**Three-tray delivery robot for restaurants**

**Who needs it, and why**
- We supply restaurant equipment, and will build and service this robot in our own workshop: 50 a year.
- It carries dishes from the kitchen to the tables, so that waiters stay with the guests.

**Load**
- Three open trays of 10 kg each, with at least 330 x 280 mm of flat surface.
- Two take glasses and bottles up to 180 mm tall; one takes plates and bowls up to 110 mm.
- Tray surfaces between 280 and 900 mm above the floor.

**Size**
- At most 600 mm wide, 650 mm long and 1,250 mm high.
- Turns on the spot in a 1,050 mm aisle.
- At most 60 kg empty: two people lift it into a van.

**Duty**
- 0.8 m/s fully loaded.
- Starts on a 1 in 12 ramp, and crosses bevelled door strips 10 mm high.
- A ten-hour shift on one charge, driving half the time.
- Charges overnight at a dock, unattended.

**Safety and environment**
- Stops before a stair edge, and when it touches someone.
- A stop button cuts the drives without software. Without power the robot holds on the ramp.
- Staff can release a stopped robot and push it aside.
- A 100 N push at the screen bends nothing for good.
- Spilled drinks must not reach the electrics.

**Must fit**
- Our stocked 10.1 inch touch display: 229 x 147 mm, VESA 75 holes for M4. Its centre lies 900 to 1,100 mm above the floor.

**Service**
- The battery comes out with the robot on its wheels and the trays in place.

**Cost**
- Parts and shop work under 6,000 euros a robot.
- Tooling under 10,000 euros for the whole series.

**Design reasoning**

**What 75 kg on a ramp asks**

I plan on 45 kg for the robot and 30 kg of dishes. Starting on the 1 in 12 ramp at 0.5 m/s² takes 61 N for the slope, 37.5 N for the acceleration and 37 N for rolling, at an assumed 5% of the weight. That makes about 135 N, or 5.6 N m at each of two wheels of 82.5 mm radius.

Standing, the electronics draw about 38 W; driving with half the dishes aboard, the robot draws 76 W. Half and half is 57 W, so ten hours take 570 Wh. The frame's hard case is 100 N pushed rearward at the screen, 1 m up, with the trays full.

**Turning in the aisle**

Two driven wheels turn the robot about the middle of their axle, so the axle's place sets the circle. With the wheels at the rear end, 90 mm from the edge of a 586 mm body, the far corners would sweep √(440² + 204²) + 56 = 541 mm, a circle of 1,082 mm. That is too wide. I put the axle 180 mm behind the bumper's front. The rear corners now sweep 461 mm, and the circle is 922 mm. Castors must then carry both ends.

**Keeping the tyres on the floor**

With wheels and castors all fixed to one plate, a door strip under the front castors lifts the tyres and the robot stalls. Sprung wheels avoid that, but a spring set for the empty robot presses too little with 30 kg aboard.

I use a rocker on each side, with the drive wheel 36 mm behind its pivot and a 50 mm castor ahead. The castor touches the floor 52 mm ahead of the pivot when trailing, so the tyre takes 52/88 = 59% of the pivot's load, payload included. A 10 mm strip turns the rocker by about 10/88 rad, or 6.5°; rubber buffers end the swing at 8°.

Both rockers turn on one 15 mm stainless shaft in PTFE-lined bushes. The tyres stand 98 mm outboard of the pivot blocks. In one through shaft the bending from left and right balances, instead of prising at each block.

**Motors inside the wheels**

Two in-line gearmotors, each about 200 mm long, would fill the room between the wheels even in a 600 mm body. Bought 6.5 inch hub motors leave it to the electronics and need no gears. They give 6 N m rated and 15 peak against the 5.6 N m needed. At 0.8 m/s they turn at 93 rpm.

Their spring brakes hold 2 × 8 N m / 0.0825 m = 194 N against 61 N on the ramp. Each axle is clamped from below by a steel cap, so a motor drops out once its leads are unplugged inside.

**Trays between two leaning rails**

Four corner posts would stand in the way of hands. Two side rails leave front and rear open. They lean back 16.5°, so each tray sits 70 mm behind the one below, whose front edge lies open from above. The lean also tilts the screen towards a standing reader.

Each tray rests on one 40 × 15 mm aluminium bar. With 10 kg at mid-span, a bar 461.5 mm long bends by 98 × 461.5³ / (48 × 69,000 × 11,250) = 0.26 mm. The bars and the head beam tie the rails into a ladder.

A rail is a 100 × 22 mm channel of 2 mm S355 steel, with its depth in the direction of the push. A bent 4 mm foot joins it to the base. The push and the trays' overhang put about 66 N m on each foot. This twists its 76 mm wide toe to 3 × 66,000 / (76 × 4²) = 163 MPa of shear, equal to about 280 MPa in tension. S235 would yield; S355 holds. The foot bolts into an aluminium girder that spans the wheel on two posts.

**Battery low, spills on top**

Lead-acid cells, cycled daily to half depth, would need 1,140 Wh. That is about 33 kg, and a robot of 72 kg. A 25.6 V, 25 Ah lithium iron phosphate pack holds 640 Wh in 6.2 kg. It stands low, behind the lowest tray, and lifts out there.

The base is a 4 mm steel plate and a 5 mm aluminium plate, 130 mm apart on posts and two bulkheads. An aluminium deck with a strip at each side covers the front electronics. Where it meets the rear hood, a gutter catches what runs through the seam and drains through holes in the bottom plate.

**Covers for fifty robots**

An injection mould for the hood alone would use up the tooling budget. The hood, side panels and rail covers are therefore vacuum formed in ABS with 3° of draft, and trimmed. The deep, hollow head parts and the frame's upper corners are printed in PA12 and painted. Plates, brackets and flat covers are laser cut and bent; bars are sawn and drilled. The rockers, the tray bars' ends and the trays are milled or routed.

**Seeing, touching and stopping**

The lidar sits on the deck under the lowest tray, and a depth camera looks down from the head. The foam bumper leads the lowest tray by 22 mm, so it touches first. Two floor sensors look ahead under the front cover and find an edge 174 mm before the front castors.

The stop button opens the feed to the contactor, the driver's enable and the brakes; the computer stays on. It stands on top of the head, within a standing person's reach; on the rear hood, 0.27 m above the floor, staff would have to bend for it. The head is 10 mm taller for its sake, as its contacts would otherwise reach 4.5 mm into the beam beneath. A latching button lifts the brakes straight from the battery, so that staff can push the robot.

**Leads**

Display and camera leads climb inside the left rail; the display's supply, the aerial lead and the stop button's lead climb inside the right. Everything in the hood hangs on one 12-pole plug. Motor and brake leads have 10 mm of slack for the rockers' swing.

**Assembly and service**

Rear castors, rockers, shaft and posts go on the bottom plate first, then motors, power units and the upper plate. The computer and control board go in through its opening. Rails, base covers, trays and head follow. The rail covers close over the leads. Battery and hood go in last, so they come out first.

**Check against the brief**

- **Trays:** met. The tops are 366 × 310 mm, at 310, 546 and 782 mm. The lower two have about 207 mm clear at the screw heads above them, for 180; the top one has 129 mm under the head, for 110.
- **Size:** met, at 520 of 600 mm wide, about 590 of 650 mm long and 1,183 of 1,250 mm high at the stop button. The rear bumper will make it about 627 mm long.
- **Turning:** met, with a 922 mm circle in the 1,050 mm aisle, or at most 996 mm with the rear bumper.
- **Mass:** 45 kg of the 60 allowed is an estimate, to be weighed. The larger pack adds about 1.7 kg, rear bumper and rollers a little more. At 50 kg the ramp would take practically all of the rated torque.
- **Speed:** met: 0.8 m/s takes 93 rpm, and the motors reach 200.
- **Ramp:** torque and brakes suffice: 5.6 of 15 N m peak to start, 4.0 of 6 N m rated to climb, and 194 N of brake against 61 N. Grip is to be tested: with an estimated 326 N on the tyres it needs a friction of 0.42, which wet tiles may not give.
- **Door strips:** the swing suffices, at 6.5 of 8°; crossing is to be tested. A square 12 mm edge is too much for the front castors.
- **Shift:** missed once the pack ages. It takes 570 Wh. With a tenth of the charge kept for the brake release, a new pack gives 576 Wh, and an aged one will fall short. It needs 32 Ah in a larger bay: worn to 80%, that still gives 32 × 25.6 × 0.8 × 0.9 = 590 Wh. That is only 20 Wh to spare on an estimated draw, which must be measured before the pack's size is fixed. The bay fills the room between the castor bridges, so this part of the base must then be laid out afresh.
- **Charging:** 25 Ah at 8 A takes just over 3 hours, 32 Ah takes 4; the dock and a charger fit to be left alone are still to be designed in, and docking is to be tested.
- **Stair edge and touch:** missed. I expect to stop in 165 mm, only 9 mm inside the sensors' warning. The floor sensors must move forward under the bumper, as far as a measured stop on wet tiles with full trays asks. Backing at 0.2 m/s takes at most a quarter of 165 mm, or 41 mm, and two rear sensors warn at least 58 mm ahead. Touch at the front isn't shown: the bumper switches in 4 mm and leaves 18 mm, enough at best from 0.25 m/s. Slowing to that within 0.3 m of anyone, and stopping in those 18 mm, are to be tested. Touch at the rear is missed: two sonars look back, but there is no bumper. One must be added, 37 mm deep like the front one and unbroken across the rear and round its corners, just above the charging contacts, so that the dock reaches in under it: the robot is then about 627 mm long and its circle at most 996 mm. The foam is 35 mm high, but only 24 mm lie between the contacts and the fan's screws, so the rear wall has to be laid out afresh.
- **Stop, hold and release:** met in the circuit. The release needs the battery, so the robot parks with a tenth of its charge left.
- **Push at the screen:** missed when it comes from behind, where less than 100 N lifts the rear castors. Pushed rearward, an empty robot with its rear castors swung forward lifts its front at about 441 N × 0.296 m / 1 m less 50 to 65 N, or 66 to 81 N, if a door strip blocks those castors; otherwise it skids first. Rollers under the rear bumper must catch it too. Against a rearward push the foot holds by calculation, at about 280 of 355 MPa. The frame as a whole is to be tested.
- **Spills:** to be tested.
- **Display:** met, centre at about 1,000 mm, within 900 to 1,100. The opening leaves 0.4 mm all round, and the bracket has the VESA 75 holes.
- **Battery:** met, once hood and hatch are off: it rises 38 mm behind the lowest tray, a way that the larger pack must keep.
- **Cost:** not costed. Parts and work need quotes against 6,000 euros, and forming moulds against 10,000, before release. Formed covers, laser-cut sheet, sawn bars and bought drives serve it.

One weakness cannot stay. With the brakes locked, a forward push at the head of roughly 50 to 65 N empty, or 85 to 95 N loaded (estimates, to be tested), lifts the rear castors. Rocker pivots and front castors further forward would need a longer nose, which puts every dish further from the guest. The robot must be released before it is pushed. Two fixed rollers under the front bumper, just clear of door strips, must catch it before it goes over; where they sit has to be worked out from the weighed robot and tested at 100 N. The model below doesn't have the rollers, the rear bumper, the larger pack, the dock and its charger or the floor sensors' new place yet, and all of them hold up its release.

design.py (build123d, millimetres) builds the pieces and their assembly, and ends with product, the parts list, where each made piece names the folder of its shop programs. Its other words: bodies: what moves as one, the first standing still; joins: how the copies of a body hold; joints: a tree, each at 0 in the pose drawn; stops: copies that meet at the end of a range; rolls: how it runs on the floor; cables: drawn only; order: each copy with the way it comes from, and how far; show: about six seconds of the product at work; along: threaded on before the wire is fixed; carries: the load of its use; yearly: how many are made in a year; spec: the ratings, loads, sizes and flows of such a product; drives: what moves each axis; tools: tool points with their payload. Part 1 of 4:

FILE: design.py
"""Three-tray indoor delivery robot: two hub motors on rockers, four castors, two leaning rails and a screen head."""

import functools
import math

from build123d import *


# The front is -y and the drive axle lies at y = 0. Left (-1) and right (1) are as seen when facing the screen.
SIDES = (-1, 1)
CLEAR = {3: 3.4, 4: 4.5, 5: 5.5, 6: 6.6, 8: 9}  # clearance holes
PRINT_CLEAR = 5  # for M4 screws that lie far apart in a printed piece
PITCH = {3: 0.5, 4: 0.7, 5: 0.8, 6: 1, 8: 1.25, 10: 1.5, 12: 1}
INSERT_D, INSERT_L = 5, 8  # M4 heat-set insert
SEAM = 1
PRINT_WALL = 2.5
FORM_WALL = 2.5

# Rails. Their pieces are drawn in the side view: X to the rear, Y up, Z outward from where white meets black.
LEAN = 16.5
SIN, COS, TAN = (f(math.radians(LEAN)) for f in (math.sin, math.cos, math.tan))
RAIL_FLOOR_Y = -154  # where the rails' front face would meet the floor
RAIL_DEPTH = 110
RAIL_X = 250
RAIL_TOP = 1095
RAIL_START = 233
LOW_SEAM, HIGH_SEAM = 351, 841
COVER_H, COVER_R, COVER_DRAFT = 10, 5, 3  # the white covers
LINER_H, LINER_T, LINER_R = 19, 2, 3  # the black liners
LINER_GAP = 0.3
ARCH_Z, ARCH_R = 1076, 28  # the frame's opening, at its top
TOP_PARTING, TOP_END_X, LINER_END_X = 1086, 197, 191
CHANNEL_T, CHANNEL_R, CHANNEL_H, CHANNEL_INSET = 2, 3, 22, 5
CHANNEL_TOP = 1091.5
WEB = LINER_T - LINER_H  # the channel's inner face
FOOT_T, FOOT_R, FOOT_TOP, FOOT_SPAN, FOOT_TOE_X = 4, 7.5, 395, (12, 85), 166
STUD_HEIGHTS, STUD_DEPTHS = (252, 376), (25, 72)
COVER_SCREW_HEIGHTS = (321, 461, 680, 895, 1027)
BOSS_D, BOSS_FOOT_D, BOSS_FOOT_T, BOSS_THREAD, BOSS_CHAMFER = 12, 24, 2, 13, 0.5
BOSS_L = COVER_H - FORM_WALL - WEB - CHANNEL_T
CABLE_DEPTH, CABLE_NOTCH = 93, (18, 1056)  # the cable lane behind the rail's front; width and floor of its way out

# Side panel, with its wheel arch, cap and pegs
PANEL_BOTTOM, SHOULDER_Z, TAIL_TOP, TAIL_BOTTOM, TAIL_Y = 69, 229, 129, 75, 318
PANEL_KNEE, PANEL_NOTCH_Y, PANEL_SHOULDER_Y, PANEL_STEP = (214, 172), 236, 128, (176, 154)
PANEL_FLARE_R, WHEEL_ARCH_R = 40, 107
CAP_R, CAP_T, CAP_BOSSES = 70, 2.5, ((0, 128), (22, 92))
PEG_D, PEG_NECK, PEG_BARB_D, PEG_L, PEG_CHAMFER, PEGS = 8.3, 14.5, 9.4, 21, 1.5, ((80, 200), (280, 102))
GROMMET_HOLE = 12
CLIP_W, CLIP_WALL, CLIP_HEIGHTS = 16, 1.5, (430, 720, 980)  # the leads' clips in the rails
CLIP_DEPTH = RAIL_DEPTH - CHANNEL_INSET - CHANNEL_T - CHANNEL_R - CLIP_W / 2  # on the flat of the web

# Trays
TRAY_W, TRAY_L, TRAY_R, TRAY_T, TRAY_EDGE_R = 372, 316, 35, 10, 3
TRAY_TOP_T = 2
TRAY_FIRST, TRAY_PITCH, TRAY_COUNT = 310, 236, 3
TRAY_SCREWS = (280, 26)  # from below, into inserts
BAR_W, BAR_H, BAR_DEPTH, BAR_SCREW_PITCH = 40, 15, 65, 20
BAR_PLAY, BAR_LEAD_IN = 0.25, 1.5  # at each end: room for the liner's paint
BAR_PIN_D, BAR_PIN_L, BAR_SLOT_W, BAR_SLOT_L = 4, 8, 4.5, 6.5  # a bar rests on a pin at each end while it is screwed
BAR_L = 2 * (RAIL_X - LINER_H - BAR_PLAY)
BEAM_W, BEAM_H, BEAM_Z, BEAM_SCREW_PITCH = 50, 12, 1079, 32
BEAM_L = 2 * (RAIL_X + WEB)
END_THREAD = 18
AERIAL_X, AERIAL_D, AERIAL_H, AERIAL_FLUTES = 223, 38, 38, 12
AERIAL_LEAD_Z, AERIAL_STUD, AERIAL_COLLAR, AERIAL_SOCKET_L = 1070, 7, 2, BEAM_H - 1

# Head. Its pieces have their origin on the rails' front face, at the head's top.
HEAD_TOP, HEAD_H, HEAD_W, HEAD_CHIN_W, HEAD_CORNER_R = 1078.5, 167, 378, 274, 16
HEAD_FRONT, HEAD_SPLIT, HEAD_BACK = -7, 22, 58  # behind the rails' front face
HUMP_H, HUMP_BACK = 56, 108
RIM_W, RIM_R = 12, 4
FACE_FRONT, FACE_T, FACE_PLAY = -4, 2, 0.4
SCREEN_W, SCREEN_H, SCREEN_S = 217, 136, -80
DISPLAY_W, DISPLAY_H = 229, 147
DISPLAY_T, GLASS_T, DISPLAY_CASE, DISPLAY_SOCKETS, VESA = 10, 1, (140, 95), (88, 30, 15), 75
BRACKET_T, BRACKET_R, BRACKET_NECK, BRACKET_WINDOW = 3, 4, 180, (96, 36)
CAMERA_BRACKET_T, CAMERA_BRACKET_R = 2, 3
BRACKET_FRONT = HEAD_SPLIT - BRACKET_T
HEAD_SCREWS = [(side * x, s) for x, s in ((146, -50), (127, -138)) for side in SIDES]
HANGER_SCREWS, WELL_FLOOR = (140, 28), 4
POD_Y, POD_Z, POD_D, POD_H, SPEAKER_D = 76, -29, 42, 3.5, 36
SADDLE_W, SADDLE_FRONT, SADDLE_H = 400, -9, 19
HIP_FRONT, HIP_BASE, HIP_TOP, HIP_H = -6, (376, 78), (274, 42), 46  # high enough for the stop button's contacts
SLOT_X, SLOT_L, SLOT_H, SENSOR_S = -28, 100, 21, 35
MIC_X, MIC_HOLE, LAMP_X, LAMP_HOLE = 42, 10, 92, 5
SADDLE_SCREW_X = 191
STOP_AT, STOP_HOLE, STOP_TRAVEL = (115, 33.5), 22.3, 5
STOP_SEAT = (30, 3)  # a thicker round under the stop button, which takes the blows on it
STOP_PANEL = PRINT_WALL + STOP_SEAT[1]
CAMERA_L, CAMERA_H, CAMERA_DEEP, CAMERA_SCREW_PITCH = 90, 25, 25, 45
# Its 58 degree field clears the slot's sill: it sees the floor from 1 m ahead of the bumper, and a table top from 0.1 m
CAMERA_TILT, CAMERA_S, CAMERA_FRONT = 10, 37.5, 2.5  # degrees below level; its lenses, up the slope and behind the face

# Base
DECK_Z, DECK_T = 230, 3
DECK_NECK = 230  # half width behind its nose: it draws out forward between the rails, and a strip closes each side
GUTTER, GUTTER_WALL, GUTTER_Y = (454, 20), 2, 128  # it drains the seam between deck and hood, and carries both their edges
SKIRT_Z, SKIN_T = 66, 2
BASE_HALF, BASE_FRONT, BASE_CORNER_R = 248, -143, 40
BASE_JOINT_Y = 125
HOOD_Z, HOOD_HALF, HOOD_BACK, HOOD_CORNER_R, HOOD_EDGE_R, HOOD_DRAFT = 131, 260, 406, 56, 16, 3
HOOD_SWELL = (244, 280)  # where its flanks swell out over the side panels' tails
HOOD_H = DECK_Z - DECK_T + FORM_WALL - HOOD_Z
SKIRT_BACK, SKIRT_CORNER_R = 396, 60
WHEEL_SLOT = (72, 104, 80)  # inner and outer radius, floor
BUMPER_Z, BUMPER_H, BUMPER_WRAP, BUMPER_EDGE_R = 86, 35, 50, 8
# The bumper leads the lowest tray by 22: 4 to switch and 18 to stop from 0.25 m/s, its pace within 0.3 m of anything
BUMPER_T, BUMPER_END_T, BUMPER_CORNER_R, BUMPER_LEAD_Z = 37, 3, 30, 103
PILLAR_AF, PILLAR_X, PILLAR_CORNER, WING_PILLAR_Y, PILLAR_SCREW_Z = 17, 117, 42, 113, (201, 110)
DECK_STANDOFFS = [(side * x, y) for x, y in ((128, -96), (152, 100)) for side in SIDES]
HOOD_STANDOFFS = [(side * x, y) for x, y in ((208, 165), (208, 348), (218, 364), (50, 372)) for side in SIDES]
WASHER_D, WASHER_T, DECK_WASHERS, HOOD_WASHERS = 15, 1, DECK_STANDOFFS, HOOD_STANDOFFS[:4]
RELEASE_AT, RELEASE_HOLE, RELEASE_TRAVEL, RELEASE_DEEP = (-215, 310), 19.2, 2.5, 37  # the button that lifts the brakes
PILOT_Y, PILOT_PITCH, PILOT_TILT, PILOT_HOLE, PILOT_DEEP = 190, 20, 40, 8, 10  # three lamps on the hood's left shoulder
LIDAR_Y, LIDAR_D, LIDAR_H, LIDAR_SCREW_PITCH, LIDAR_HOLE = 72, 76, 40, 44, 22  # its plug passes the hole
GASKET_T, LIDAR_Z = 2, DECK_Z + 1.6  # its gasket is squeezed by a fifth
# The hood's rear wall, across (seen from behind) and up from its rim
FAN_AT, FAN_W, FAN_T, FAN_PITCH, VENT_D, VENT_RINGS = (-100, 42), 60, 15, 50, 6, ((0, 1), (9, 6), (17, 12), (25, 18))
SWITCH_AT, SWITCH_HOLE = (100, 42), 23
SONARS, SONAR_D, SONAR_DEEP = [(side * 165, 42) for side in SIDES], 22, 20
CONTACT_HEIGHTS, CONTACT_L, CONTACT_W, CONTACT_T, CONTACT_STUD_PITCH = (88, 112), 100, 16, 2, 70
CONTACT_STUD_L, CONTACT_NUT_H, LUG_T = 15, 5, 0.8
ANGLE_W, ANGLE_T, ANGLE_LEG, ANGLE_HOLE, ANGLE_X, ANGLE_Y = 20, 4, 30, 21, 80, 143  # the angles that hold the skirt

# Chassis
PLATE_Z, PLATE_T, PLATE_PLAY = 70, 4, 1
FLOOR = PLATE_Z + PLATE_T
DRAIN_AT, DRAIN_D = (227, 127), 10  # under each end of the gutter
UPPER_Z, UPPER_T, UPPER_HALF, UPPER_FRONT, UPPER_BACK = 204, 5, 226, -120, 374
UPPER_TONGUE = (62, 382)
UPPER_BAY = (110, 84)  # half width and rear edge of the opening that the electronics lift out by
UPPER_WINDOW = (121, 142, 359)  # half width, front and rear edge of the one that the battery lifts out by
UPPER_NOTCHES = ((RELEASE_AT[1], 36),)  # for the hood's button: where, and how wide
UPPER_NOTCH_L = 38
POST_D, POST_L, POST_CHAMFER = 16, UPPER_Z - FLOOR, 0.5
GIRDER, GIRDER_AT, GIRDER_SPAN = (50, 236, 15), (196, 3), 218  # over each wheel: it carries a rail's foot on two posts
GIRDER_POSTS = [(GIRDER_AT[0], GIRDER_AT[1] + side * GIRDER_SPAN / 2) for side in SIDES]
REAR_POST_AT = (131, 364)
BULKHEAD, BULKHEAD_AT, BULKHEAD_SCREW_PITCH = (12, 100), (132, 112), 80  # they keep the two plates from racking
# wheel, tread, height, stem or plate, sheet, hole pattern, hole, trail, hub, axle, swivel race and its height, king pin
FRONT_CASTOR = dict(d=50, w=18, h=70, stem=(10, 15), t=2, trail=22, hub=22, axle=6, race=36, race_h=4, king=12)
REAR_CASTOR = dict(d=75, w=25, h=100, plate=(77, 67), t=2.5, holes=(61.5, 51.5), hole=8.2, trail=30, hub=32, axle=8, race=50, race_h=9)
FRONT_CASTOR_Y, FRONT_WELL_D, REAR_CASTOR_AT, REAR_WELL_D = -110, 50, (179, 290), 108
BRIDGE_FOOT_W, BRIDGE_L, BRIDGE_T, BRIDGE_R, BRIDGE_SCREWS = 76, 166, 3, 3, (50, 148)  # a pan that shuts the rear well

# Drive
TYRE_D, TYRE_W, RIM_D, TRACK = 165, 46, 124, 434
AXLE_Z, AXLE_D, AXLE_FLAT, AXLE_END = TYRE_D / 2, 16, 6.5, -87
MOTOR_TEETH, MOTOR_MAGNETS, STATOR_D, STATOR_W, AIR_GAP = 27, 30, 103, 22, 0.6
BEARING_BORE, BEARING_D, BEARING_W, BEARING_SEATS = 17, 35, 10, (9, -24)  # 6003-2RS
BRAKE_D = 92
# Each axle carrier is a rocker with the drive wheel behind its pivot and the front castor ahead. The tyre takes 59% of what
# the pivot carries, payload too, and keeps it on a threshold: 12 mm under either wheel turn the rocker by 7 to 8 degrees.
PIVOT_Y, PIVOT_Z, SWING = -36, 57, 8
PIVOT_D, PIVOT_FIT, PIVOT_END_PLAY, PIVOT_CHAMFER, SHORT_THREAD = 15, 0.04, 0.3, 1, 12
PIVOT_WASHER_D, PIVOT_WASHER_T, SET_SCREW_L = 20, 1.2, 10
BUSH_D, BUSH_L, BUSH_FLANGE, BUSH_T = 17, 12, 23, 1  # lined with PTFE: it has its size once pressed into an H7 bore
CARRIER_X, CARRIER_W, CARRIER_TOP, CARRIER_R = 145, 30, 104, 5.5
CARRIER_NOSE, CARRIER_BOSS, CARRIER_SEAT_Z, CARRIER_HEEL, CARRIER_TAIL, STEM_THREAD = 26, 26, 80, 24, 50, 20
CARRIER_HOLES = [(y, 95) for y in (-80, PIVOT_Y, 32)]  # it is screwed down by these while its outline is milled
CARRIER_SLOT = (-54, 30)  # the bottom plate's edges before and behind it
BUFFER, BUFFER_T, BUFFER_Y = (28, 16), 4, (-71, 40)  # rubber on the bottom plate, where the swing ends
BLOCK, BLOCK_SCREW_PITCH, BLOCK_LEAD_IN = (20, 44, 30), 28, 0.5
BLOCK_X = CARRIER_X - CARRIER_W / 2 - BUSH_T - BLOCK[0] / 2
PIVOT_L = 2 * (CARRIER_X + CARRIER_W / 2 + BUSH_T + PIVOT_END_PLAY)
CLAMP_L, CLAMP_T, CLAMP_SCREWS = 42, 12, (16, 28)

# Electrics
BATTERY, BATTERY_Y, BATTERY_PLAY, BATTERY_GRIP = (236, 160, 114), 276, 1, (150, 22, 7)  # behind the lowest tray, so that it lifts out
PAD, PAD_PITCHES = (200, 20, 13), (110, 66)  # foam under and over the battery, squeezed by a quarter
HOLDER_T, HOLDER_R, HOLDER_H, HOLDER_SCREWS, HOLDER_WINDOW = 2, 3, 60, (200, 142), (210, 110)
PAD_FITTED = (UPPER_Z + UPPER_T - FLOOR - HOLDER_T - BATTERY[2]) / 2
BATTERY_Z = FLOOR + HOLDER_T + PAD_FITTED
BATTERY_BAY = (BATTERY[0] + 2 * BATTERY_PLAY, BATTERY[1] + 2 * BATTERY_PLAY)
HATCH, HATCH_SCREWS = (274, 100), (258, 64)  # a channel that holds the battery down; its walls carry the hood's top
DRIVER, DRIVER_Y, DRIVER_SCREWS = (150, 97, 31), 12, (141, 60)
SHELF, SHELF_T, SHELF_Y, SHELF_LIFT, SHELF_SCREWS = (216, 168), 3, -31, 40, (174, 152)
SHELF_TOP = FLOOR + SHELF_LIFT + SHELF_T
COMPUTER, COMPUTER_AT, COMPUTER_SCREWS = (112, 104, 48), (-50, -46), (80, 70)
BOARD, BOARD_T, BOARD_AT, BOARD_SCREWS, BOARD_LIFT = (96, 130), 1.6, (59, -32), (86, 120), 8
BOARD_PLUGS = {"hood": (-23, 56), "supply": (-3, 56), "contactor": (12, 56), "converter": (29, 56),
               "left rear floor": (-42, 36), "right rear floor": (42, 36), "computer": (-42, -22), "stop": (42, -22),
               "driver": (-31, -56), "light": (-19.5, -56), "bumper": (-10.5, -56), "left floor": (0.5, -56), "left brake": (11, -56),
               "right brake": (20.5, -56), "right floor": (31.5, -56)}
# The nose of each kind of plug. Each is keyed by one cut corner, and mates with no socket of another kind.
PLUGS = {"battery": (22, 14), "charge": (16, 8), "driver": (18, 16), "motor": (24, 12), "hood": (30, 10), "supply": (9, 9),
         "signal": (10, 8), "usb": (12, 4.5), "video": (8.5, 3), "aerial": (3.5, 3.5)}
PLUG_KEY, PLUG_IN, PLUG_OUT, PLUG_GRIP = 0.3, 4, 9, 0.04
SERIAL_PLUG = (18, 9, 35)  # its housing holds the bridge from USB to the board's serial line
BATTERY_SOCKETS, BATTERY_SOCKET_H = {"battery": -30, "charge": 62}, 73  # across its front face; each has both poles
# Each socket of the driver: where its mouth lies, the way it faces, and its plug
DRIVER_SOCKETS = {"left motor": ((-70, 7), 90, "motor"), "right motor": ((70, 7), -90, "motor"), "supply": ((0, 55), 0, "driver"),
                  "serial": ((28, -54), 180, "signal")}
DRIVER_SOCKET_H = 17
COMPUTER_SOCKETS = {"display": (-44, "video"), "camera": (-26, "usb"), "aerial": (-10, "aerial"), "supply": (18, "supply"),
                    "lidar": (40, "usb")}
COMPUTER_SOCKET_H, COMPUTER_SIDE_SOCKET = 25, (16, 35)
DISPLAY_INLETS, DISPLAY_INLET_DEPTH = {"video": -30, "supply": 6, "signal": 28}, 28  # the last takes microphone and status lamp
HOOD_SOCKET, HOOD_SOCKET_Y, HOOD_SOCKET_SCREW_PITCH, HOOD_SOCKET_THREAD = (40, 16, 16), 348, 28, 7  # under the upper plate
UNIT_FLANGE, CONTACTOR_STUDS, FUSE_STUDS, STOP_DEEP, SWITCH_DEEP, SWITCH_TABS = 3, 24, 30, 47, 25, 7
CONVERTER, CONVERTER_AT, CONVERTER_SCREWS = (74, 60, 32), (178, 162), (64, 44)
CONTACTOR_AT, CONTACTOR_SCREW_PITCH, CONTACTOR_W, CONTACTOR_H = (5, 142), 58, 38, 52
FUSE_X, FUSE_Y, FUSE_SCREW_PITCH, FUSE_H = {"main": -36, "logic": -66, "release": -96, "charge": 60, "diode": 88}, 142, 66, 26
# The front floor sensors look ahead under the skirt, and find an edge 174 before the castors.
# That spares too little, as it is expected to stop in 165 from 0.8 m/s: they must move forward.
# The rear ones look straight down, 118 before the castors: it backs at 0.2 m/s.
SENSOR_BRACKET_AT, SENSOR_BRACKET_W, SENSOR_TILT, SENSOR_RISE, SENSOR_WINDOW, SENSOR_WINDOW_Y = (66, -75), 26, 27, 19, (20, 30), -120
REAR_FLOOR_SENSOR_AT, FLOOR_SENSOR_H = (105, 378), 26
LIGHT_L, LIGHT_Y, LIGHT_LOOP_Z = 160, -92, 62
WIRE_D, PAIR = 1.6, ((-1, "red"), (1, "black"))  # two single wires side by side
PLUG_H, LEAD_BEND = 7, 3.5  # a plug on the board; a lead's bend radius, in diameters
LANE_Z, LOFT_Z, RAIL_LANE_X = 196, 218, 244  # leads run under the upper plate, under the deck and up the rails
LOW_LANE_Z, BRAKE_LANE_Z, FRONT_RISER_Y, SENSOR_LANE = 155, 183, -125, (100, 100, 170)  # the last: beside, under and over the shelf
RISER_Y, CROSSING_Y, DRIVER_RISER_Y, GAP_Y = 34, 51, 96, 178  # behind the computer, before the bulkheads, behind the driver, behind them
SIDE_LANE_X, SIDE_CLIPS = 160, (225, 290)  # beside the battery
BACK_LANE_Y, BACK_LANE_Z, HOOD_LOOP_Z = 380, 120, 140  # behind the battery; the hood's leads hang in a loop, so that it lifts off
PILOT_DROP_X = -200  # the lamps' leads drop into that loop beyond the sonar
CAMERA_LEAD_X, HEAD_LANE_DEPTH, VOICE_LANE = -120, 13, (104, -22)


def front(z, depth=0):
    """The y of a rail at height z, so deep behind its front face."""
    return RAIL_FLOOR_Y + z * TAN + depth / COS


def grid(pitch, centre=(0, 0)):
    """The four corners of a hole pattern."""
    return [(centre[0] + i * pitch[0] / 2, centre[1] + j * pitch[1] / 2) for i in SIDES for j in SIDES]


def both(points):
    """Points of the right side, with their like on the left."""
    return [(side * x, y) for side in SIDES for x, y in points]


TRAY_HEIGHTS = [TRAY_FIRST + k * TRAY_PITCH for k in range(TRAY_COUNT)]
BARS = [(front(z, BAR_DEPTH), z) for z in (top - TRAY_TOP_T - TRAY_T - BAR_H / 2 for top in TRAY_HEIGHTS)]
BAR_HOLES = [(y + side * BAR_SCREW_PITCH / 2, z) for y, z in BARS for side in SIDES]
BEAM_Y = front(BEAM_Z + BEAM_H / 2, RAIL_DEPTH / 2)
BEAM_HOLES = [(BEAM_Y + side * BEAM_SCREW_PITCH / 2, BEAM_Z + BEAM_H / 2) for side in SIDES]
COVER_HOLES = [(front(z, RAIL_DEPTH / 2), z) for z in COVER_SCREW_HEIGHTS]
STUD_HOLES = [(front(z, depth), z) for z in STUD_HEIGHTS for depth in STUD_DEPTHS]
FOOT_Z = UPPER_Z + UPPER_T
FOOT_KNEE = FOOT_Z + 3 * FOOT_T
LOFT_H = DECK_Z - DECK_T - FOOT_Z  # from the upper plate to deck and hood
FOOT_BOLTS = grid((32, 46), (GIRDER_AT[0], front(FOOT_KNEE, sum(FOOT_SPAN) / 2)))
HEAD_Y = front(HEAD_TOP)
HEAD_BEAM_Y = BEAM_Y - HEAD_Y
CAMERA_FEET = [(SLOT_X + side * 22, 0) for side in SIDES]
CORNER = (BASE_HALF - BASE_CORNER_R, BASE_FRONT + BASE_CORNER_R)
CORNER_REACH = math.sqrt((BASE_CORNER_R - SKIN_T) ** 2 - PILLAR_AF**2 / 12) - PILLAR_AF / 2
# Each pillar: x, y, the way that its wall screws face, and how many of them it has
PILLARS = [(side * x, y, 90 + side * (turn - 90), screws) for side in SIDES for x, y, turn, screws in (
    (PILLAR_X, BASE_FRONT + SKIN_T + PILLAR_AF / 2, -90, 1),
    (CORNER[0] + CORNER_REACH * math.cos(math.radians(PILLAR_CORNER)), CORNER[1] - CORNER_REACH * math.sin(math.radians(PILLAR_CORNER)),
     -PILLAR_CORNER, 1),
    (BASE_HALF - SKIN_T - PILLAR_AF / 2, WING_PILLAR_Y, 0, 2))]
PILLAR_L = DECK_Z - DECK_T - FLOOR
POSTS, REAR_POSTS = both(GIRDER_POSTS), both([REAR_POST_AT])
GIRDER_HOLES, GIRDER_TAPS = ([(x - GIRDER_AT[0], y - GIRDER_AT[1]) for x, y in places] for places in (GIRDER_POSTS, FOOT_BOLTS))
PIVOT_POSTS = both([(BLOCK_X, PIVOT_Y + side * BLOCK_SCREW_PITCH / 2) for side in SIDES])
BRIDGE_HOLES = both(grid(BRIDGE_SCREWS, REAR_CASTOR_AT))
BULKHEAD_HOLES = both([(BULKHEAD_AT[0], BULKHEAD_AT[1] + side * BULKHEAD_SCREW_PITCH / 2) for side in SIDES])
HOLDER_HOLES, HATCH_HOLES = (grid(pitch, (0, BATTERY_Y)) for pitch in (HOLDER_SCREWS, HATCH_SCREWS))
HOOD_SOCKET_SCREWS = [(side * HOOD_SOCKET_SCREW_PITCH / 2, 0) for side in SIDES]
HOOD_SOCKET_HOLES = [(x - SIDE_LANE_X, HOOD_SOCKET_Y) for x, _ in HOOD_SOCKET_SCREWS]
SENSOR_BRACKET_SCREWS = [(side * SENSOR_BRACKET_W / 4, ANGLE_HOLE) for side in SIDES]
SENSOR_BRACKET_HOLES = both([(SENSOR_BRACKET_AT[0] + x, SENSOR_BRACKET_AT[1] + y) for x, y in SENSOR_BRACKET_SCREWS])
BUMPER_LEAD = (BOARD_AT[0] + BOARD_PLUGS["bumper"][0], BUMPER_LEAD_Z)
LIGHT_LEAD = (BOARD_AT[0] + BOARD_PLUGS["light"][0], FRONT_RISER_Y)
SHELF_HOLES = grid(SHELF_SCREWS, (0, SHELF_Y))
DRIVER_HOLES = grid(DRIVER_SCREWS, (0, DRIVER_Y))
POWER_HOLES = grid(CONVERTER_SCREWS, CONVERTER_AT) + [(x, y + side * pitch / 2)
                                                      for (x, y), pitch in ((CONTACTOR_AT, CONTACTOR_SCREW_PITCH),
                                                                            *[((x, FUSE_Y), FUSE_SCREW_PITCH) for x in FUSE_X.values()])
                                                      for side in SIDES]
# Each angle: where it meets the skirt, and how it is turned
ANGLES = [(side * x, y, -side * turn) for side in SIDES
          for x, y, turn in ((ANGLE_X, SKIRT_BACK - SKIN_T, 0), (BASE_HALF - SKIN_T, ANGLE_Y, 90))]
ANGLE_HOLES = both([(ANGLE_X, SKIRT_BACK - SKIN_T - ANGLE_HOLE), (BASE_HALF - SKIN_T - ANGLE_HOLE, ANGLE_Y)])
PLATE_TAPS = {4: SHELF_HOLES + DRIVER_HOLES + POWER_HOLES + ANGLE_HOLES + HOLDER_HOLES + SENSOR_BRACKET_HOLES,
              12: both([REAR_FLOOR_SENSOR_AT])}
UPPER_TAPS = {5: DECK_STANDOFFS + HOOD_STANDOFFS, 4: HATCH_HOLES}
DECK_HOLES = [p[:2] for p in PILLARS] + DECK_STANDOFFS
COMPUTER_HOLES = grid(COMPUTER_SCREWS, (COMPUTER_AT[0], COMPUTER_AT[1] - SHELF_Y))
BOARD_HOLES = grid(BOARD_SCREWS, (BOARD_AT[0], BOARD_AT[1] - SHELF_Y))
LIDAR_HOLES = grid((LIDAR_SCREW_PITCH, LIDAR_SCREW_PITCH), (0, LIDAR_Y))
VENTS = [(FAN_AT[0] + r * math.cos(2 * math.pi * k / count), FAN_AT[1] + r * math.sin(2 * math.pi * k / count)) for r, count in VENT_RINGS
         for k in range(count)]
CONTACT_STUDS = [(side * CONTACT_STUD_PITCH / 2, h) for h in CONTACT_HEIGHTS for side in SIDES]
LUG_STUDS = [CONTACT_STUDS[0], CONTACT_STUDS[-1]]  # minus below, plus above
HOOD_WALL_HOLES = {SWITCH_HOLE: [SWITCH_AT], SONAR_D: SONARS, VENT_D: VENTS, CLEAR[4]: grid((FAN_PITCH, FAN_PITCH), FAN_AT)}
HOOD_TOP_HOLES = {RELEASE_HOLE: [RELEASE_AT], CLEAR[5]: HOOD_STANDOFFS}

UP = (Align.CENTER, Align.CENTER, Align.MIN)
DOWN = (Align.CENTER, Align.CENTER, Align.MAX)
RAIL_SECTION = Plane((RAIL_FLOOR_Y, 0, 0), (COS, -SIN, 0), (-SIN, -COS, 0))  # square to a rail: depth, outward
FACE = Plane((0, 0, 0), (1, 0, 0), (0, -COS, SIN))  # the rails' front face at the head: across, up the slope
HOOD_WALL = Plane((0, HOOD_BACK, 0), (-1, 0, 0), (0, math.cos(math.radians(HOOD_DRAFT)), math.sin(math.radians(HOOD_DRAFT))))
SADDLE_TURN = Rot(0, 45, 0)  # the sensor bar lies across the printer's room
CAMERA = Plane(FACE.from_local_coords((SLOT_X, CAMERA_S, -CAMERA_FRONT)), (1, 0, 0),
               Vector(0, -1, 0).rotate(Axis.X, CAMERA_TILT)).offset(-CAMERA_DEEP)  # its back
CAMERA_SCREWS = [(side * CAMERA_SCREW_PITCH / 2, 0) for side in SIDES]
SENSOR_FACE = Plane((0, 0, 0), (1, 0, 0), Vector(0, 1, 0).rotate(Axis.X, SENSOR_TILT))  # the front of a floor sensor's bracket
SENSOR_SEAT = SENSOR_FACE.shift_origin(SENSOR_FACE.from_local_coords((0, -SENSOR_RISE, 0))).offset(ANGLE_T)
SHOULDER_X = BASE_HALF - (HOOD_H - HOOD_EDGE_R) * math.tan(math.radians(HOOD_DRAFT)) - HOOD_EDGE_R / math.cos(math.radians(HOOD_DRAFT))
PILOTS = [Plane((-SHOULDER_X, PILOT_Y + k * PILOT_PITCH, HOOD_H - HOOD_EDGE_R), (0, 1, 0),
                Vector(0, 0, 1).rotate(Axis.Y, -PILOT_TILT)).offset(HOOD_EDGE_R) for k in range(3)]


def seat(at, way):
    """The place of a screw or unit that bears at a point and faces one way."""
    return Plane(origin=at, z_dir=way).location


def outline(*corners):
    """A sketch through corners (x, y) or (x, y, radius)."""
    ends = []
    for k, corner in enumerate(corners):
        here, radius = Vector(*corner[:2]), corner[2] if len(corner) > 2 else 0
        back, on = ((Vector(*corners[j][:2]) - here).normalized() for j in (k - 1, (k + 1) % len(corners)))
        half = math.radians(back.get_angle(on)) / 2
        reach = radius / math.tan(half)
        ends.append((here + back * reach, here + (back + on).normalized() * (radius / math.sin(half) - radius), here + on * reach)
                    if radius else (here,))
    with BuildSketch() as sketch:
        with BuildLine():
            for before, corner in zip(ends[-1:] + ends, ends):
                Line(before[-1], corner[0])
                if len(corner) > 1:
                    ThreePointArc(*corner)
        make_face()
    return sketch.sketch


def shifted(corners, by, closed=True):
    """The corners of a line that runs so far to the left of the given one; rounded corners keep their centres."""
    points, out = [Vector(*c[:2]) for c in corners], []
    for k, corner in enumerate(corners):
        ways = [(points[j % len(points)] - points[j - 1]).normalized() for j in (k, k + 1) if closed or 0 < j < len(points)]
        a, b = (Vector(-way.Y, way.X) for way in (ways[0], ways[-1]))
        moved = points[k] + (a + b) * (by / (1 + a.dot(b)))
        turn = math.copysign(1, ways[0].cross(ways[-1]).Z)
        out.append((moved.X, moved.Y, corner[2] - turn * by if len(corner) > 2 and corner[2] else 0))
    return out


def bent(points, thickness, radius):
    """The section of a bent sheet: it lies to the left of the points, with this radius inside every bend."""
    middle = [(x, y, radius + thickness / 2 if 0 < k < len(points) - 1 else 0)
              for k, (x, y, _) in enumerate(shifted(points, thickness / 2, closed=False))]
    return outline(*shifted(middle, -thickness / 2, closed=False), *shifted(middle, thickness / 2, closed=False)[::-1])


def socket_at(at, turn=0):
    """The mouth of a socket in an upright wall: it faces the rear, or is turned from there."""
    return Pos(*at) * Rot(0, 0, turn) * Rot(-90, 0, 0)


def mirrored(part):
    """The left-hand piece to a right-hand one of the rails."""
    with BuildPart() as left:
        add(part)
        mirror(about=Plane.XY, mode=Mode.REPLACE)
    return left.part


# ---- Rails ----

def rail_band(low, high, inset=0):
    """Side view of a rail between two heights."""
    return outline(*((front(z, depth), z)
                     for z, depth in ((low, inset), (low, RAIL_DEPTH - inset), (high, RAIL_DEPTH - inset), (high, inset))))


def folded_band(low, high, flat):
    """Side view of a folded rail piece: its web ends level, from flat behind the front face on; bends and flanges end square."""
    def end(z):
        a, b = (Vector(front(z, depth), z) for depth in (flat, RAIL_DEPTH - flat))
        return [(p.X, p.Y) for p in (a - Vector(COS, -SIN) * (flat + 1), a, b, b + Vector(COS, -SIN) * (flat + 1))]
    return outline(*end(low), *end(high)[::-1])


def liner(low, high):
    with BuildPart() as part:
        with BuildSketch(RAIL_SECTION):
            add(bent([(0, -LINER_GAP), (0, -LINER_H), (RAIL_DEPTH, -LINER_H), (RAIL_DEPTH, -LINER_GAP)], LINER_T, LINER_R))
        extrude(amount=RAIL_TOP, dir=(SIN, COS, 0))
        extrude(folded_band(low, high, LINER_T + LINER_R), amount=2 * LINER_H, both=True, mode=Mode.INTERSECT)
        for size, holes in ((4, COVER_HOLES), (6, BAR_HOLES), (BAR_PIN_D, BARS)):
            with Locations(*[(y, z) for y, z in holes if low < z < high]):
                Hole(CLEAR[size] / 2)
    return part.part


@functools.cache
def make_right_low_liner():
    return liner(RAIL_START, LOW_SEAM - SEAM / 2)


def make_left_low_liner():
    return mirrored(make_right_low_liner())


@functools.cache
def make_right_liner():
    return liner(LOW_SEAM + SEAM / 2, HIGH_SEAM - SEAM / 2)


def make_left_liner():
    return mirrored(make_right_liner())


def arch_body(wall):
    """The black corner of the frame, or with a wall the room inside it, which is open outward and upward."""
    end = LINER_END_X - RAIL_X - wall
    with BuildPart() as body:
        with BuildSketch(Plane.XY.offset(end)):
            add(rail_band(HIGH_SEAM - 10, TOP_PARTING - LINER_GAP + 5 * wall, wall))
        extrude(amount=wall - LINER_GAP - end)
        with BuildSketch(Plane.YZ):
            add(outline((0, 2 * end), (ARCH_Z + wall, 2 * end), (ARCH_Z + wall, wall - LINER_H, ARCH_R + wall), (0, wall - LINER_H)))
        extrude(amount=RAIL_TOP, dir=(1, 0, 0), mode=Mode.SUBTRACT)
        bows = body.edges().filter_by(GeomType.ELLIPSE)
        fillet([e for e in body.edges() if abs(e.tangent_at(0.5).X) < 0.9 and min(e.distance_to(bow) for bow in bows) < 0.01],
               LINER_R + LINER_T - wall)
    return body.part


@functools.cache
def make_right_top_liner():
    with BuildPart() as part:
        add(arch_body(0))
        add(arch_body(LINER_T), mode=Mode.SUBTRACT)
        extrude(folded_band(HIGH_SEAM + SEAM / 2, RAIL_TOP + 10, LINER_T + LINER_R), amount=RAIL_DEPTH, both=True, mode=Mode.INTERSECT)
        with Locations(*[(y, z, WEB) for y, z in COVER_HOLES if z > HIGH_SEAM]):
            Cylinder(CLEAR[4] / 2, 4 * LINER_T, mode=Mode.SUBTRACT)
    return part.part


def make_left_top_liner():
    return mirrored(make_right_top_liner())


def formed_body(corners, wall, below=0):
    """A white cover's drafted body on its outline, or with a wall the room inside it, carried on below the parting."""
    with BuildPart() as body:
        with BuildSketch(Plane.XY.offset(-below)):
            add(outline(*shifted(corners, wall - below * math.tan(math.radians(COVER_DRAFT)))))
        extrude(amount=COVER_H - wall + below, taper=COVER_DRAFT)
        fillet(body.edges().group_by(Axis.Z)[-1], COVER_R - wall)
    return body.part


def formed_cover(corners, low, high):
    with BuildPart() as part:
        add(formed_body(corners, 0))
        add(formed_body(corners, FORM_WALL, 1), mode=Mode.SUBTRACT)
        split(bisect_by=Plane((0, low, 0), z_dir=(0, 1, 0)))
        split(bisect_by=Plane((0, high, 0), z_dir=(0, -1, 0)))
    return part.part


TRIM = 25  # formed past each seam, and cut off
RAIL_COVER = [(front(z, depth), z, 8)
              for z, depth in ((LOW_SEAM - TRIM, 0), (LOW_SEAM - TRIM, RAIL_DEPTH), (HIGH_SEAM + TRIM, RAIL_DEPTH), (HIGH_SEAM + TRIM, 0))]
SIDE_PANEL = [(front(PANEL_BOTTOM), PANEL_BOTTOM, 13), (PANEL_STEP[1], PANEL_BOTTOM, 12), (PANEL_STEP[0], TAIL_BOTTOM, 12),
              (TAIL_Y, TAIL_BOTTOM, 10), (TAIL_Y, TAIL_TOP, 10),
              (PANEL_NOTCH_Y, TAIL_TOP, 6), (*PANEL_KNEE, 40), (PANEL_SHOULDER_Y, SHOULDER_Z, 14),
              (front(SHOULDER_Z, RAIL_DEPTH), SHOULDER_Z, PANEL_FLARE_R),
              (front(LOW_SEAM + TRIM, RAIL_DEPTH), LOW_SEAM + TRIM, 8), (front(LOW_SEAM + TRIM), LOW_SEAM + TRIM, 8)]


@functools.cache
def make_right_rail_cover():
    return formed_cover(RAIL_COVER, LOW_SEAM + SEAM / 2, HIGH_SEAM - SEAM / 2)


def make_left_rail_cover():
    return mirrored(make_right_rail_cover())


@functools.cache
def make_right_side_panel():
    with BuildPart() as part:
        add(formed_cover(SIDE_PANEL, 0, LOW_SEAM - SEAM / 2))
        with BuildSketch():
            with Locations((0, AXLE_Z)):
                Circle(WHEEL_ARCH_R)
        extrude(amount=COVER_H, mode=Mode.SUBTRACT)
    return part.part


def make_left_side_panel():
    return mirrored(make_right_side_panel())


def top_body(wall):
    """The white corner of the frame, or with a wall the room inside it."""
    with BuildPart() as body:
        with BuildSketch(Plane.XY.offset(TOP_END_X - RAIL_X - wall)):
            add(rail_band(HIGH_SEAM + SEAM / 2 - wall, RAIL_TOP - wall, wall))
        extrude(amount=RAIL_X - TOP_END_X + COVER_H)
        hidden = body.edges().group_by(Axis.Z)[0] + body.edges().group_by(Axis.Y)[0]
        fillet([e for e in body.edges() if e not in hidden], COVER_R - wall)
    return body.part


@functools.cache
def make_right_top_cover():
    with BuildPart() as part:
        add(top_body(0))
        add(top_body(PRINT_WALL), mode=Mode.SUBTRACT)
        with Locations((0, TOP_PARTING, 0)):
            Box(RAIL_TOP, RAIL_TOP, RAIL_DEPTH, align=(Align.CENTER, Align.MAX, Align.MAX), mode=Mode.SUBTRACT)
        with Locations(*[(y, z, WEB + CHANNEL_T) for y, z in COVER_HOLES if z > HIGH_SEAM]):
            Cone(BOSS_D / 2, BOSS_D / 2 + 2, BOSS_L + 1, align=UP)
            Cylinder(INSERT_D / 2, BOSS_THREAD + 2, align=UP, mode=Mode.SUBTRACT)
    return part.part


def make_left_top_cover():
    return mirrored(make_right_top_cover())


def make_aerial_top_cover():
    with BuildPart() as part:
        add(make_right_top_cover())
        with Locations(seat((BEAM_Y, RAIL_TOP, AERIAL_X - RAIL_X), (0, 1, 0))):
            Cylinder(7.5, 4 * PRINT_WALL, mode=Mode.SUBTRACT)  # the aerial's neck
    return part.part


def make_cover_boss():
    with BuildPart() as part:
        Cylinder(BOSS_FOOT_D / 2, BOSS_FOOT_T, align=UP)
        Cylinder(BOSS_D / 2, BOSS_L, align=UP)
        chamfer(part.edges().group_by(Axis.Z)[-1], BOSS_CHAMFER)
        with Locations((0, 0, BOSS_L)):
            Hole(4 / 2, BOSS_THREAD)
    return part.part


def make_cover_peg():
    with BuildPart() as part:
        with BuildSketch(Plane.XZ):
            add(outline((0, 0), (BOSS_FOOT_D / 2, 0), (BOSS_FOOT_D / 2, BOSS_FOOT_T), (PEG_D / 2, BOSS_FOOT_T), (PEG_D / 2, PEG_NECK),
                        (PEG_BARB_D / 2, PEG_NECK), (PEG_BARB_D / 2, PEG_L), (0, PEG_L)))
        revolve(axis=Axis.Z)
        chamfer(part.edges().group_by(Axis.Z)[-1], PEG_CHAMFER)
    return part.part


@functools.cache
def make_right_wheel_cap():
    with BuildPart() as part:
        with BuildSketch(Plane.XY.offset(COVER_H - CAP_T)):
            with Locations((0, AXLE_Z)):
                Circle(CAP_R)
            with Locations((0, PANEL_BOTTOM)):
                Rectangle(2 * CAP_R, CAP_R, align=(Align.CENTER, Align.MAX), mode=Mode.SUBTRACT)
        extrude(amount=CAP_T)
        chamfer(part.edges().group_by(Axis.Z)[-1], 1)
        with Locations(*[(y, z, BASE_HALF - RAIL_X) for y, z in CAP_BOSSES]):
            Cylinder(5, RAIL_X - BASE_HALF + COVER_H - CAP_T, align=UP)
            Cylinder(2.3 / 2, 9.5, align=UP, mode=Mode.SUBTRACT)
    return part.part


def make_left_wheel_cap():
    return mirrored(make_right_wheel_cap())


@functools.cache
def make_right_channel():
    near, far, notch_y = CHANNEL_INSET, RAIL_DEPTH - CHANNEL_INSET, front(CABLE_NOTCH[1], CABLE_DEPTH - 3)
    with BuildPart() as part:
        with BuildSketch(RAIL_SECTION):
            add(bent([(near, WEB + CHANNEL_H), (near, WEB), (far, WEB), (far, WEB + CHANNEL_H)], CHANNEL_T, CHANNEL_R))
        extrude(amount=2 * RAIL_TOP, dir=(SIN, COS, 0))
        extrude(folded_band(RAIL_START, CHANNEL_TOP - 1, near + CHANNEL_T + CHANNEL_R), amount=2 * LINER_H, both=True, mode=Mode.INTERSECT)
        for d, holes in ((CLEAR[4], COVER_HOLES), (CLEAR[6], BAR_HOLES), (CLEAR[5], BEAM_HOLES), (6, STUD_HOLES),
                         (BAR_PIN_D, BARS), (GROMMET_HOLE, [(BEAM_Y, AERIAL_LEAD_Z)])):
            with Locations(*holes):
                Hole(d / 2)
        with BuildSketch():  # the cables' way out to the head
            with Locations(Location((notch_y, CABLE_NOTCH[1]), -LEAN)):
                RectangleRounded(CABLE_NOTCH[0], 60, 5, align=(Align.CENTER, Align.MIN))
        extrude(amount=2 * LINER_H, both=True, mode=Mode.SUBTRACT)
    return part.part


def make_left_channel():
    return mirrored(make_right_channel())


@functools.cache
def make_right_foot():
    face, (near, far) = WEB + CHANNEL_T + FOOT_T, FOOT_SPAN
    with BuildPart() as part:
        with BuildSketch(Plane.YZ.offset(front(FOOT_KNEE, near))):
            add(bent([(FOOT_KNEE, face), (FOOT_Z, face), (FOOT_Z, FOOT_TOE_X - RAIL_X)], FOOT_T, FOOT_R))
        extrude(amount=(far - near) / COS, dir=(1, 0, 0))
        with BuildSketch(Plane.XY.offset(face - FOOT_T)):
            add(outline(*((front(z, depth), z, r)
                          for z, depth, r in ((FOOT_KNEE, near, 0), (FOOT_KNEE, far, 0), (FOOT_TOP, far, 8), (FOOT_TOP, near, 8)))))
        extrude(amount=FOOT_T, dir=(0, 0, 1))
        with Locations(*STUD_HOLES, *BAR_HOLES[:2]):
            Hole(CLEAR[6] / 2)
        with Locations(COVER_HOLES[0]):
            Hole(BOSS_D / 2 + 2)
        with Locations(*[seat((y, FOOT_Z, x - RAIL_X), (0, 1, 0)) for x, y in FOOT_BOLTS]):
            Cylinder(CLEAR[8] / 2, 3 * FOOT_T, mode=Mode.SUBTRACT)
    return part.part


def make_left_foot():
    return mirrored(make_right_foot())


@functools.cache
def make_tray_bar():
    with BuildPart() as part:
        Box(BAR_L, BAR_W, BAR_H)
        chamfer(part.edges().filter_by(Axis.Z), BAR_LEAD_IN)
        with BuildSketch(Plane.XY.offset(BAR_PIN_D / 2)):
            with GridLocations(BAR_L, 0, 2, 1):
                SlotOverall(2 * BAR_SLOT_L, BAR_SLOT_W)
        extrude(amount=-BAR_H, mode=Mode.SUBTRACT)
        with Locations(*grid(TRAY_SCREWS)):
            Hole(CLEAR[4] / 2)
        with Locations(*[seat((x, y, 0), (x, 0, 0)) for x, y in grid((BAR_L, BAR_SCREW_PITCH))]):
            Hole(6 / 2, END_THREAD)
    return part.part


def make_head_beam():
    with BuildPart() as part:
        Box(BEAM_L, BEAM_W, BEAM_H)
        for d, holes in ((CLEAR[5], grid(HANGER_SCREWS)), (4, both([(SADDLE_SCREW_X, 0)]) + CAMERA_FEET), (10, [(AERIAL_X, 0)])):
            with Locations(*holes):
                Hole(d / 2)
        with Locations(*[seat((x, y, 0), (x, 0, 0)) for x, y in grid((BEAM_L, BEAM_SCREW_PITCH))]):
            Hole(5 / 2, END_THREAD)
    return part.part


@functools.cache
def make_tray():
    with BuildPart() as part:
        with BuildSketch():
            RectangleRounded(TRAY_W, TRAY_L, TRAY_R)
        extrude(amount=-TRAY_T)
        fillet(part.edges().group_by(Axis.Z)[0] + part.edges().group_by(Axis.Z)[-1], TRAY_EDGE_R)
        with Locations(*grid(TRAY_SCREWS)):
            Hole(INSERT_D / 2)
    return part.part


def make_tray_top():
    with BuildPart() as part:
        with BuildSketch():
            RectangleRounded(TRAY_W - 2 * TRAY_EDGE_R, TRAY_L - 2 * TRAY_EDGE_R, TRAY_R - TRAY_EDGE_R)
        extrude(amount=TRAY_TOP_T)
    return part.part


# ---- Head ----

FLANK = math.degrees(math.atan((HEAD_W - HEAD_CHIN_W) / 2 / HEAD_H))
PODS = [Plane((side * (HEAD_W / 2 + POD_Z * math.tan(math.radians(FLANK))), POD_Y, POD_Z), (0, 1, 0),
              (side * math.cos(math.radians(FLANK)), 0, -math.sin(math.radians(FLANK)))) for side in SIDES]


def head_outline(inset, top, stretch=1):
    """The head from the front, so far inside its flanks and chin, up to top; stretch lays it on the slope."""
    half = HEAD_W / 2 + top * math.tan(math.radians(FLANK))
    corners = [(-HEAD_CHIN_W / 2, -HEAD_H * stretch, HEAD_CORNER_R), (HEAD_CHIN_W / 2, -HEAD_H * stretch, HEAD_CORNER_R),
               (half, top * stretch), (-half, top * stretch)]
    return outline(*shifted([corners[3], *corners[:3]], inset, closed=False))


def head_body(profile, wall):
    """The head's body between its flanks, to a side profile of (depth, z, radius); with a wall, the room inside."""
    with BuildPart() as body:
        with BuildSketch(Plane.XZ):
            add(head_outline(wall, 4 * wall))
        extrude(amount=HEAD_H, both=True)
        with BuildSketch(Plane.YZ):
            add(outline(*((z * TAN + depth / COS, z, r) for depth, z, r in profile)))
        extrude(amount=HEAD_W, both=True, mode=Mode.INTERSECT)
    return body.part


def head_slab(near, far, wall):
    return head_body([(near, -HEAD_H - 10, 0), (far, -HEAD_H - 10, 0), (far, 20, 0), (near, 20, 0)], wall)


def display_opening():
    with BuildSketch() as sketch:
        with Locations((0, SCREEN_S)):
            RectangleRounded(DISPLAY_W + 2 * FACE_PLAY, DISPLAY_H + 2 * FACE_PLAY, 2)
    return sketch.sketch


def make_head_bezel():
    mask = FACE_FRONT + FACE_T
    with BuildPart() as part:
        add(head_slab(HEAD_FRONT, HEAD_SPLIT, 0))
        rim = part.faces().sort_by(Axis((0, 0, 0), FACE.z_dir))[-1].edges()
        fillet(rim.sort_by(Axis.Z)[:-1], RIM_R)
        add(head_slab(mask + PRINT_WALL, HEAD_SPLIT + 1, PRINT_WALL), mode=Mode.SUBTRACT)
        with BuildSketch(FACE.offset(-mask)):
            add(head_outline(RIM_W, RIM_W, 1 / COS))
        extrude(amount=RIM_W, dir=FACE.z_dir, mode=Mode.SUBTRACT)
        with BuildSketch(FACE):
            add(display_opening())
        extrude(amount=RIM_W, both=True, mode=Mode.SUBTRACT)
        with Locations(FACE.offset(-BRACKET_FRONT)):
            with Locations(*HEAD_SCREWS):
                Cylinder(5.5, BRACKET_FRONT - mask - 1, align=UP)
                Cylinder(INSERT_D / 2, INSERT_L + 4, align=UP, mode=Mode.SUBTRACT)
    return part.part


def make_face_plate():
    with BuildPart() as part:
        with BuildSketch():
            add(head_outline(RIM_W + FACE_PLAY, -5, 1 / COS))
            add(display_opening(), mode=Mode.SUBTRACT)
        extrude(amount=FACE_T, dir=(0, 0, 1))
    return part.part


def back_body(wall):
    low, step, back, hump = -HEAD_H - 10, -HUMP_H + wall, HEAD_BACK - wall, HUMP_BACK - wall
    near = HEAD_SPLIT + SEAM / 2 - wall
    with BuildPart() as body:
        add(head_body([(near, low, 0), (back, low, 0), (back, step - 6, 12 + wall), (hump, step + 6, 20 - wall), (hump, 20, 0),
                       (near, 20, 0)], wall))
        open_faces = [body.faces().sort_by(Axis.Z)[-1], body.faces().sort_by(Axis((0, 0, 0), FACE.z_dir))[-1]]
        fillet([e for e in body.edges()
                if abs(e.tangent_at(0.5).X) < 0.999 and abs(e.tangent_at(0.5).Y) < 0.999 and all(e not in f.edges() for f in open_faces)],
               7 - wall)
    return body.part

def make_head_back():
    with BuildPart() as part:
        add(back_body(0))
        with Locations(*PODS):
            Cylinder(POD_D / 2, 2 * POD_H)
        rims = part.edges().filter_by(GeomType.CIRCLE).filter_by(lambda e: abs(e.radius - POD_D / 2) < 0.01)
        fillet([e for e in rims if any(abs(pod.to_local_coords(e.arc_center).Z - POD_H) < 0.01 for pod in PODS)], 2.5)
        add(back_body(PRINT_WALL), mode=Mode.SUBTRACT)
        with Locations(*[pod.offset(POD_H - PRINT_WALL) for pod in PODS]):  # seats and grilles of the loudspeakers
            Cylinder(SPEAKER_D / 2 + 0.3, 2 * POD_H, align=DOWN, mode=Mode.SUBTRACT)
            with GridLocations(5, 0, 5, 1):
                Box(2, 20, 3 * PRINT_WALL, mode=Mode.SUBTRACT)
        with BuildPart(mode=Mode.PRIVATE) as wells:
            with Locations(FACE.offset(-HEAD_SPLIT)):
                with Locations(*HEAD_SCREWS):
                    Cylinder(6.5, HUMP_BACK, align=DOWN)
            add(back_body(1), mode=Mode.INTERSECT)
        add(wells.part)
        with Locations(FACE.offset(-HEAD_SPLIT)):
            with Locations(*HEAD_SCREWS):
                Cylinder(PRINT_CLEAR / 2, HUMP_BACK, mode=Mode.SUBTRACT)
            with Locations(*[(x, s, -WELL_FLOOR) for x, s in HEAD_SCREWS]):
                Cylinder(4.5, HUMP_BACK, align=DOWN, mode=Mode.SUBTRACT)
    return part.part


def make_display_bracket():
    top, low = BEAM_Z - HEAD_TOP, HEAD_SCREWS[-1][1] - 14
    (wide, high), (narrow, deep) = HEAD_SCREWS[1], HEAD_SCREWS[3]
    knee = FACE.from_local_coords((0, -20, -BRACKET_FRONT))
    with BuildPart() as part:
        with BuildSketch(Plane.YZ):
            add(bent([(HEAD_BEAM_Y + BEAM_W / 2, top), (top * TAN + BRACKET_FRONT / COS, top), (knee.Y, knee.Z)], BRACKET_T, BRACKET_R))
        extrude(amount=BRACKET_NECK / 2, both=True)
        with BuildSketch(FACE.offset(-HEAD_SPLIT)):
            right = [(narrow + 6, low + 6, 5), (wide + 10, high + 10, 8), (BRACKET_NECK / 2, high + 10, 8), (BRACKET_NECK / 2, -20, 0)]
            add(outline(*right, *[(-x, s, r) for x, s, r in right[::-1]]))
            with Locations((0, SCREEN_S)):
                RectangleRounded(*BRACKET_WINDOW, 5, mode=Mode.SUBTRACT)
            with Locations(*HEAD_SCREWS, *grid((VESA, VESA), (0, SCREEN_S))):  # VESA 75
                Circle(CLEAR[4] / 2, mode=Mode.SUBTRACT)
        extrude(amount=BRACKET_T, dir=FACE.z_dir)
        with Locations(*[(x, y, top) for x, y in grid(HANGER_SCREWS, (0, HEAD_BEAM_Y))]):
            Cylinder(6.4 / 2, 3 * BRACKET_T, mode=Mode.SUBTRACT)  # M5 clinch nuts
    return part.part


def hip_body(wall):
    """The raised part of the sensor bar, or with a wall the room inside it."""
    with BuildPart() as body:
        for z, (w, deep) in ((SADDLE_H - 3, HIP_BASE), (SADDLE_H + HIP_H - wall, HIP_TOP)):
            with BuildSketch(Plane.XY.offset(z)):
                with Locations((0, z * TAN + (HIP_FRONT + wall) / COS)):
                    Rectangle(w - 3 * wall, deep - 2 * wall, align=(Align.CENTER, Align.MIN))
        loft(ruled=True)
        fillet([e for e in body.edges() if e not in body.edges().group_by(Axis.Z)[0]], 6 - wall)
    return body.part


def saddle_block(near, far, low, high, width):
    with BuildPart() as body:
        with BuildSketch(Plane.YZ):
            add(outline(*((z * TAN + depth / COS, z) for depth, z in ((near, low), (far, low), (far, high), (near, high)))))
        extrude(amount=width / 2, both=True)
    return body.part


def make_sensor_bar():
    beam_top, frame_top = BEAM_Z + BEAM_H - HEAD_TOP, RAIL_TOP - HEAD_TOP
    with BuildPart() as bar:
        add(saddle_block(SADDLE_FRONT, RAIL_DEPTH + 3, SEAM / 2, SADDLE_H, SADDLE_W))
        fillet(bar.edges().group_by(Axis.Z)[-1], 2)
        add(hip_body(0))
        add(saddle_block(SADDLE_FRONT + PRINT_WALL, RAIL_DEPTH, -1, frame_top, SADDLE_W - 2 * PRINT_WALL), mode=Mode.SUBTRACT)
        add(saddle_block(-0.4, RAIL_DEPTH + 0.4, -1, frame_top + 0.3, SADDLE_W + 2), mode=Mode.SUBTRACT)  # over the ends of the rails' covers
        add(hip_body(PRINT_WALL), mode=Mode.SUBTRACT)
        with BuildSketch(FACE.offset(-HIP_FRONT)):
            with Locations((SLOT_X, SENSOR_S)):
                SlotOverall(SLOT_L, SLOT_H)
            for x, d in ((MIC_X, MIC_HOLE), (LAMP_X, LAMP_HOLE)):
                with Locations((x, SENSOR_S)):
                    Circle(d / 2)
        extrude(amount=2 * PRINT_WALL, both=True, mode=Mode.SUBTRACT)
        with Locations(*[(x, y, beam_top) for x, y in both([(SADDLE_SCREW_X, HEAD_BEAM_Y)])]):
            Cylinder(4.5, SADDLE_H - beam_top - 1, align=UP)
            Cylinder(PRINT_CLEAR / 2, SADDLE_H, mode=Mode.SUBTRACT)
        with Locations((*STOP_AT, SADDLE_H + HIP_H - STOP_PANEL)):
            Cylinder(STOP_SEAT[0] / 2, STOP_PANEL - 1, align=UP)
            Cylinder(STOP_HOLE / 2, 2 * STOP_PANEL, align=UP, mode=Mode.SUBTRACT)
    with BuildPart() as part:
        with Locations(SADDLE_TURN):
            add(bar.part)
    return part.part


def make_camera_bracket():
    base, top = BEAM_Z + BEAM_H - HEAD_TOP, CAMERA.from_local_coords((0, 8, 0))
    heel = top.Y + (top.Z - base) * math.tan(math.radians(CAMERA_TILT))
    with BuildPart() as part:
        with BuildSketch(Plane.YZ.offset(SLOT_X)):
            add(bent([(top.Y, top.Z), (heel, base), (HEAD_BEAM_Y + 8, base)], CAMERA_BRACKET_T, CAMERA_BRACKET_R))
        extrude(amount=32, both=True)
        with Locations(*[(x, HEAD_BEAM_Y + y, base) for x, y in CAMERA_FEET]):
            Cylinder(CLEAR[4] / 2, 3 * CAMERA_BRACKET_T, mode=Mode.SUBTRACT)
        with Locations(CAMERA):
            with Locations(*CAMERA_SCREWS):
                Cylinder(CLEAR[3] / 2, 3 * CAMERA_BRACKET_T, mode=Mode.SUBTRACT)
    return part.part


# ---- Covers of the base ----

def wall_screws():
    """The places of the screws that hold the front cover to its pillars."""
    reach = lambda turn: BASE_CORNER_R - CORNER_REACH if turn % 90 else PILLAR_AF / 2 + SKIN_T
    return [Pos(x, y, z) * Rot(0, 0, turn) * seat((reach(turn), 0, 0), (1, 0, 0)) for x, y, turn, count in PILLARS
            for z in PILLAR_SCREW_Z[:count]]


def make_front_cover():
    inner, outer, floor = WHEEL_SLOT
    with BuildPart() as part:
        with BuildSketch(Plane.XY.offset(SKIRT_Z)):
            add(bent([(-BASE_HALF, BASE_JOINT_Y), (-BASE_HALF, BASE_FRONT), (BASE_HALF, BASE_FRONT), (BASE_HALF, BASE_JOINT_Y)], SKIN_T,
                     BASE_CORNER_R - SKIN_T))
        extrude(amount=DECK_Z - DECK_T - SKIRT_Z, dir=(0, 0, 1))
        with BuildSketch(Plane.YZ) as sides:
            with Locations((0, AXLE_Z)):
                Circle(outer)
                Circle(inner, mode=Mode.SUBTRACT)
            with Locations((0, floor)):
                Rectangle(2 * outer, 2 * outer, align=(Align.CENTER, Align.MAX), mode=Mode.SUBTRACT)
            fillet(sides.vertices().group_by(Axis.Y)[0], 4)
            for d, holes in ((3.2, CAP_BOSSES), (GROMMET_HOLE, PEGS[:1])):
                with Locations(*holes):
                    Circle(d / 2)
        extrude(amount=RAIL_X, both=True, mode=Mode.SUBTRACT)
        with Locations(*wall_screws()):
            Cylinder(CLEAR[4] / 2, 3 * SKIN_T, mode=Mode.SUBTRACT)
        with Locations(seat((BUMPER_LEAD[0], BASE_FRONT, BUMPER_LEAD[1]), (0, 1, 0))):
            Cylinder(4, 3 * SKIN_T, mode=Mode.SUBTRACT)
    return part.part
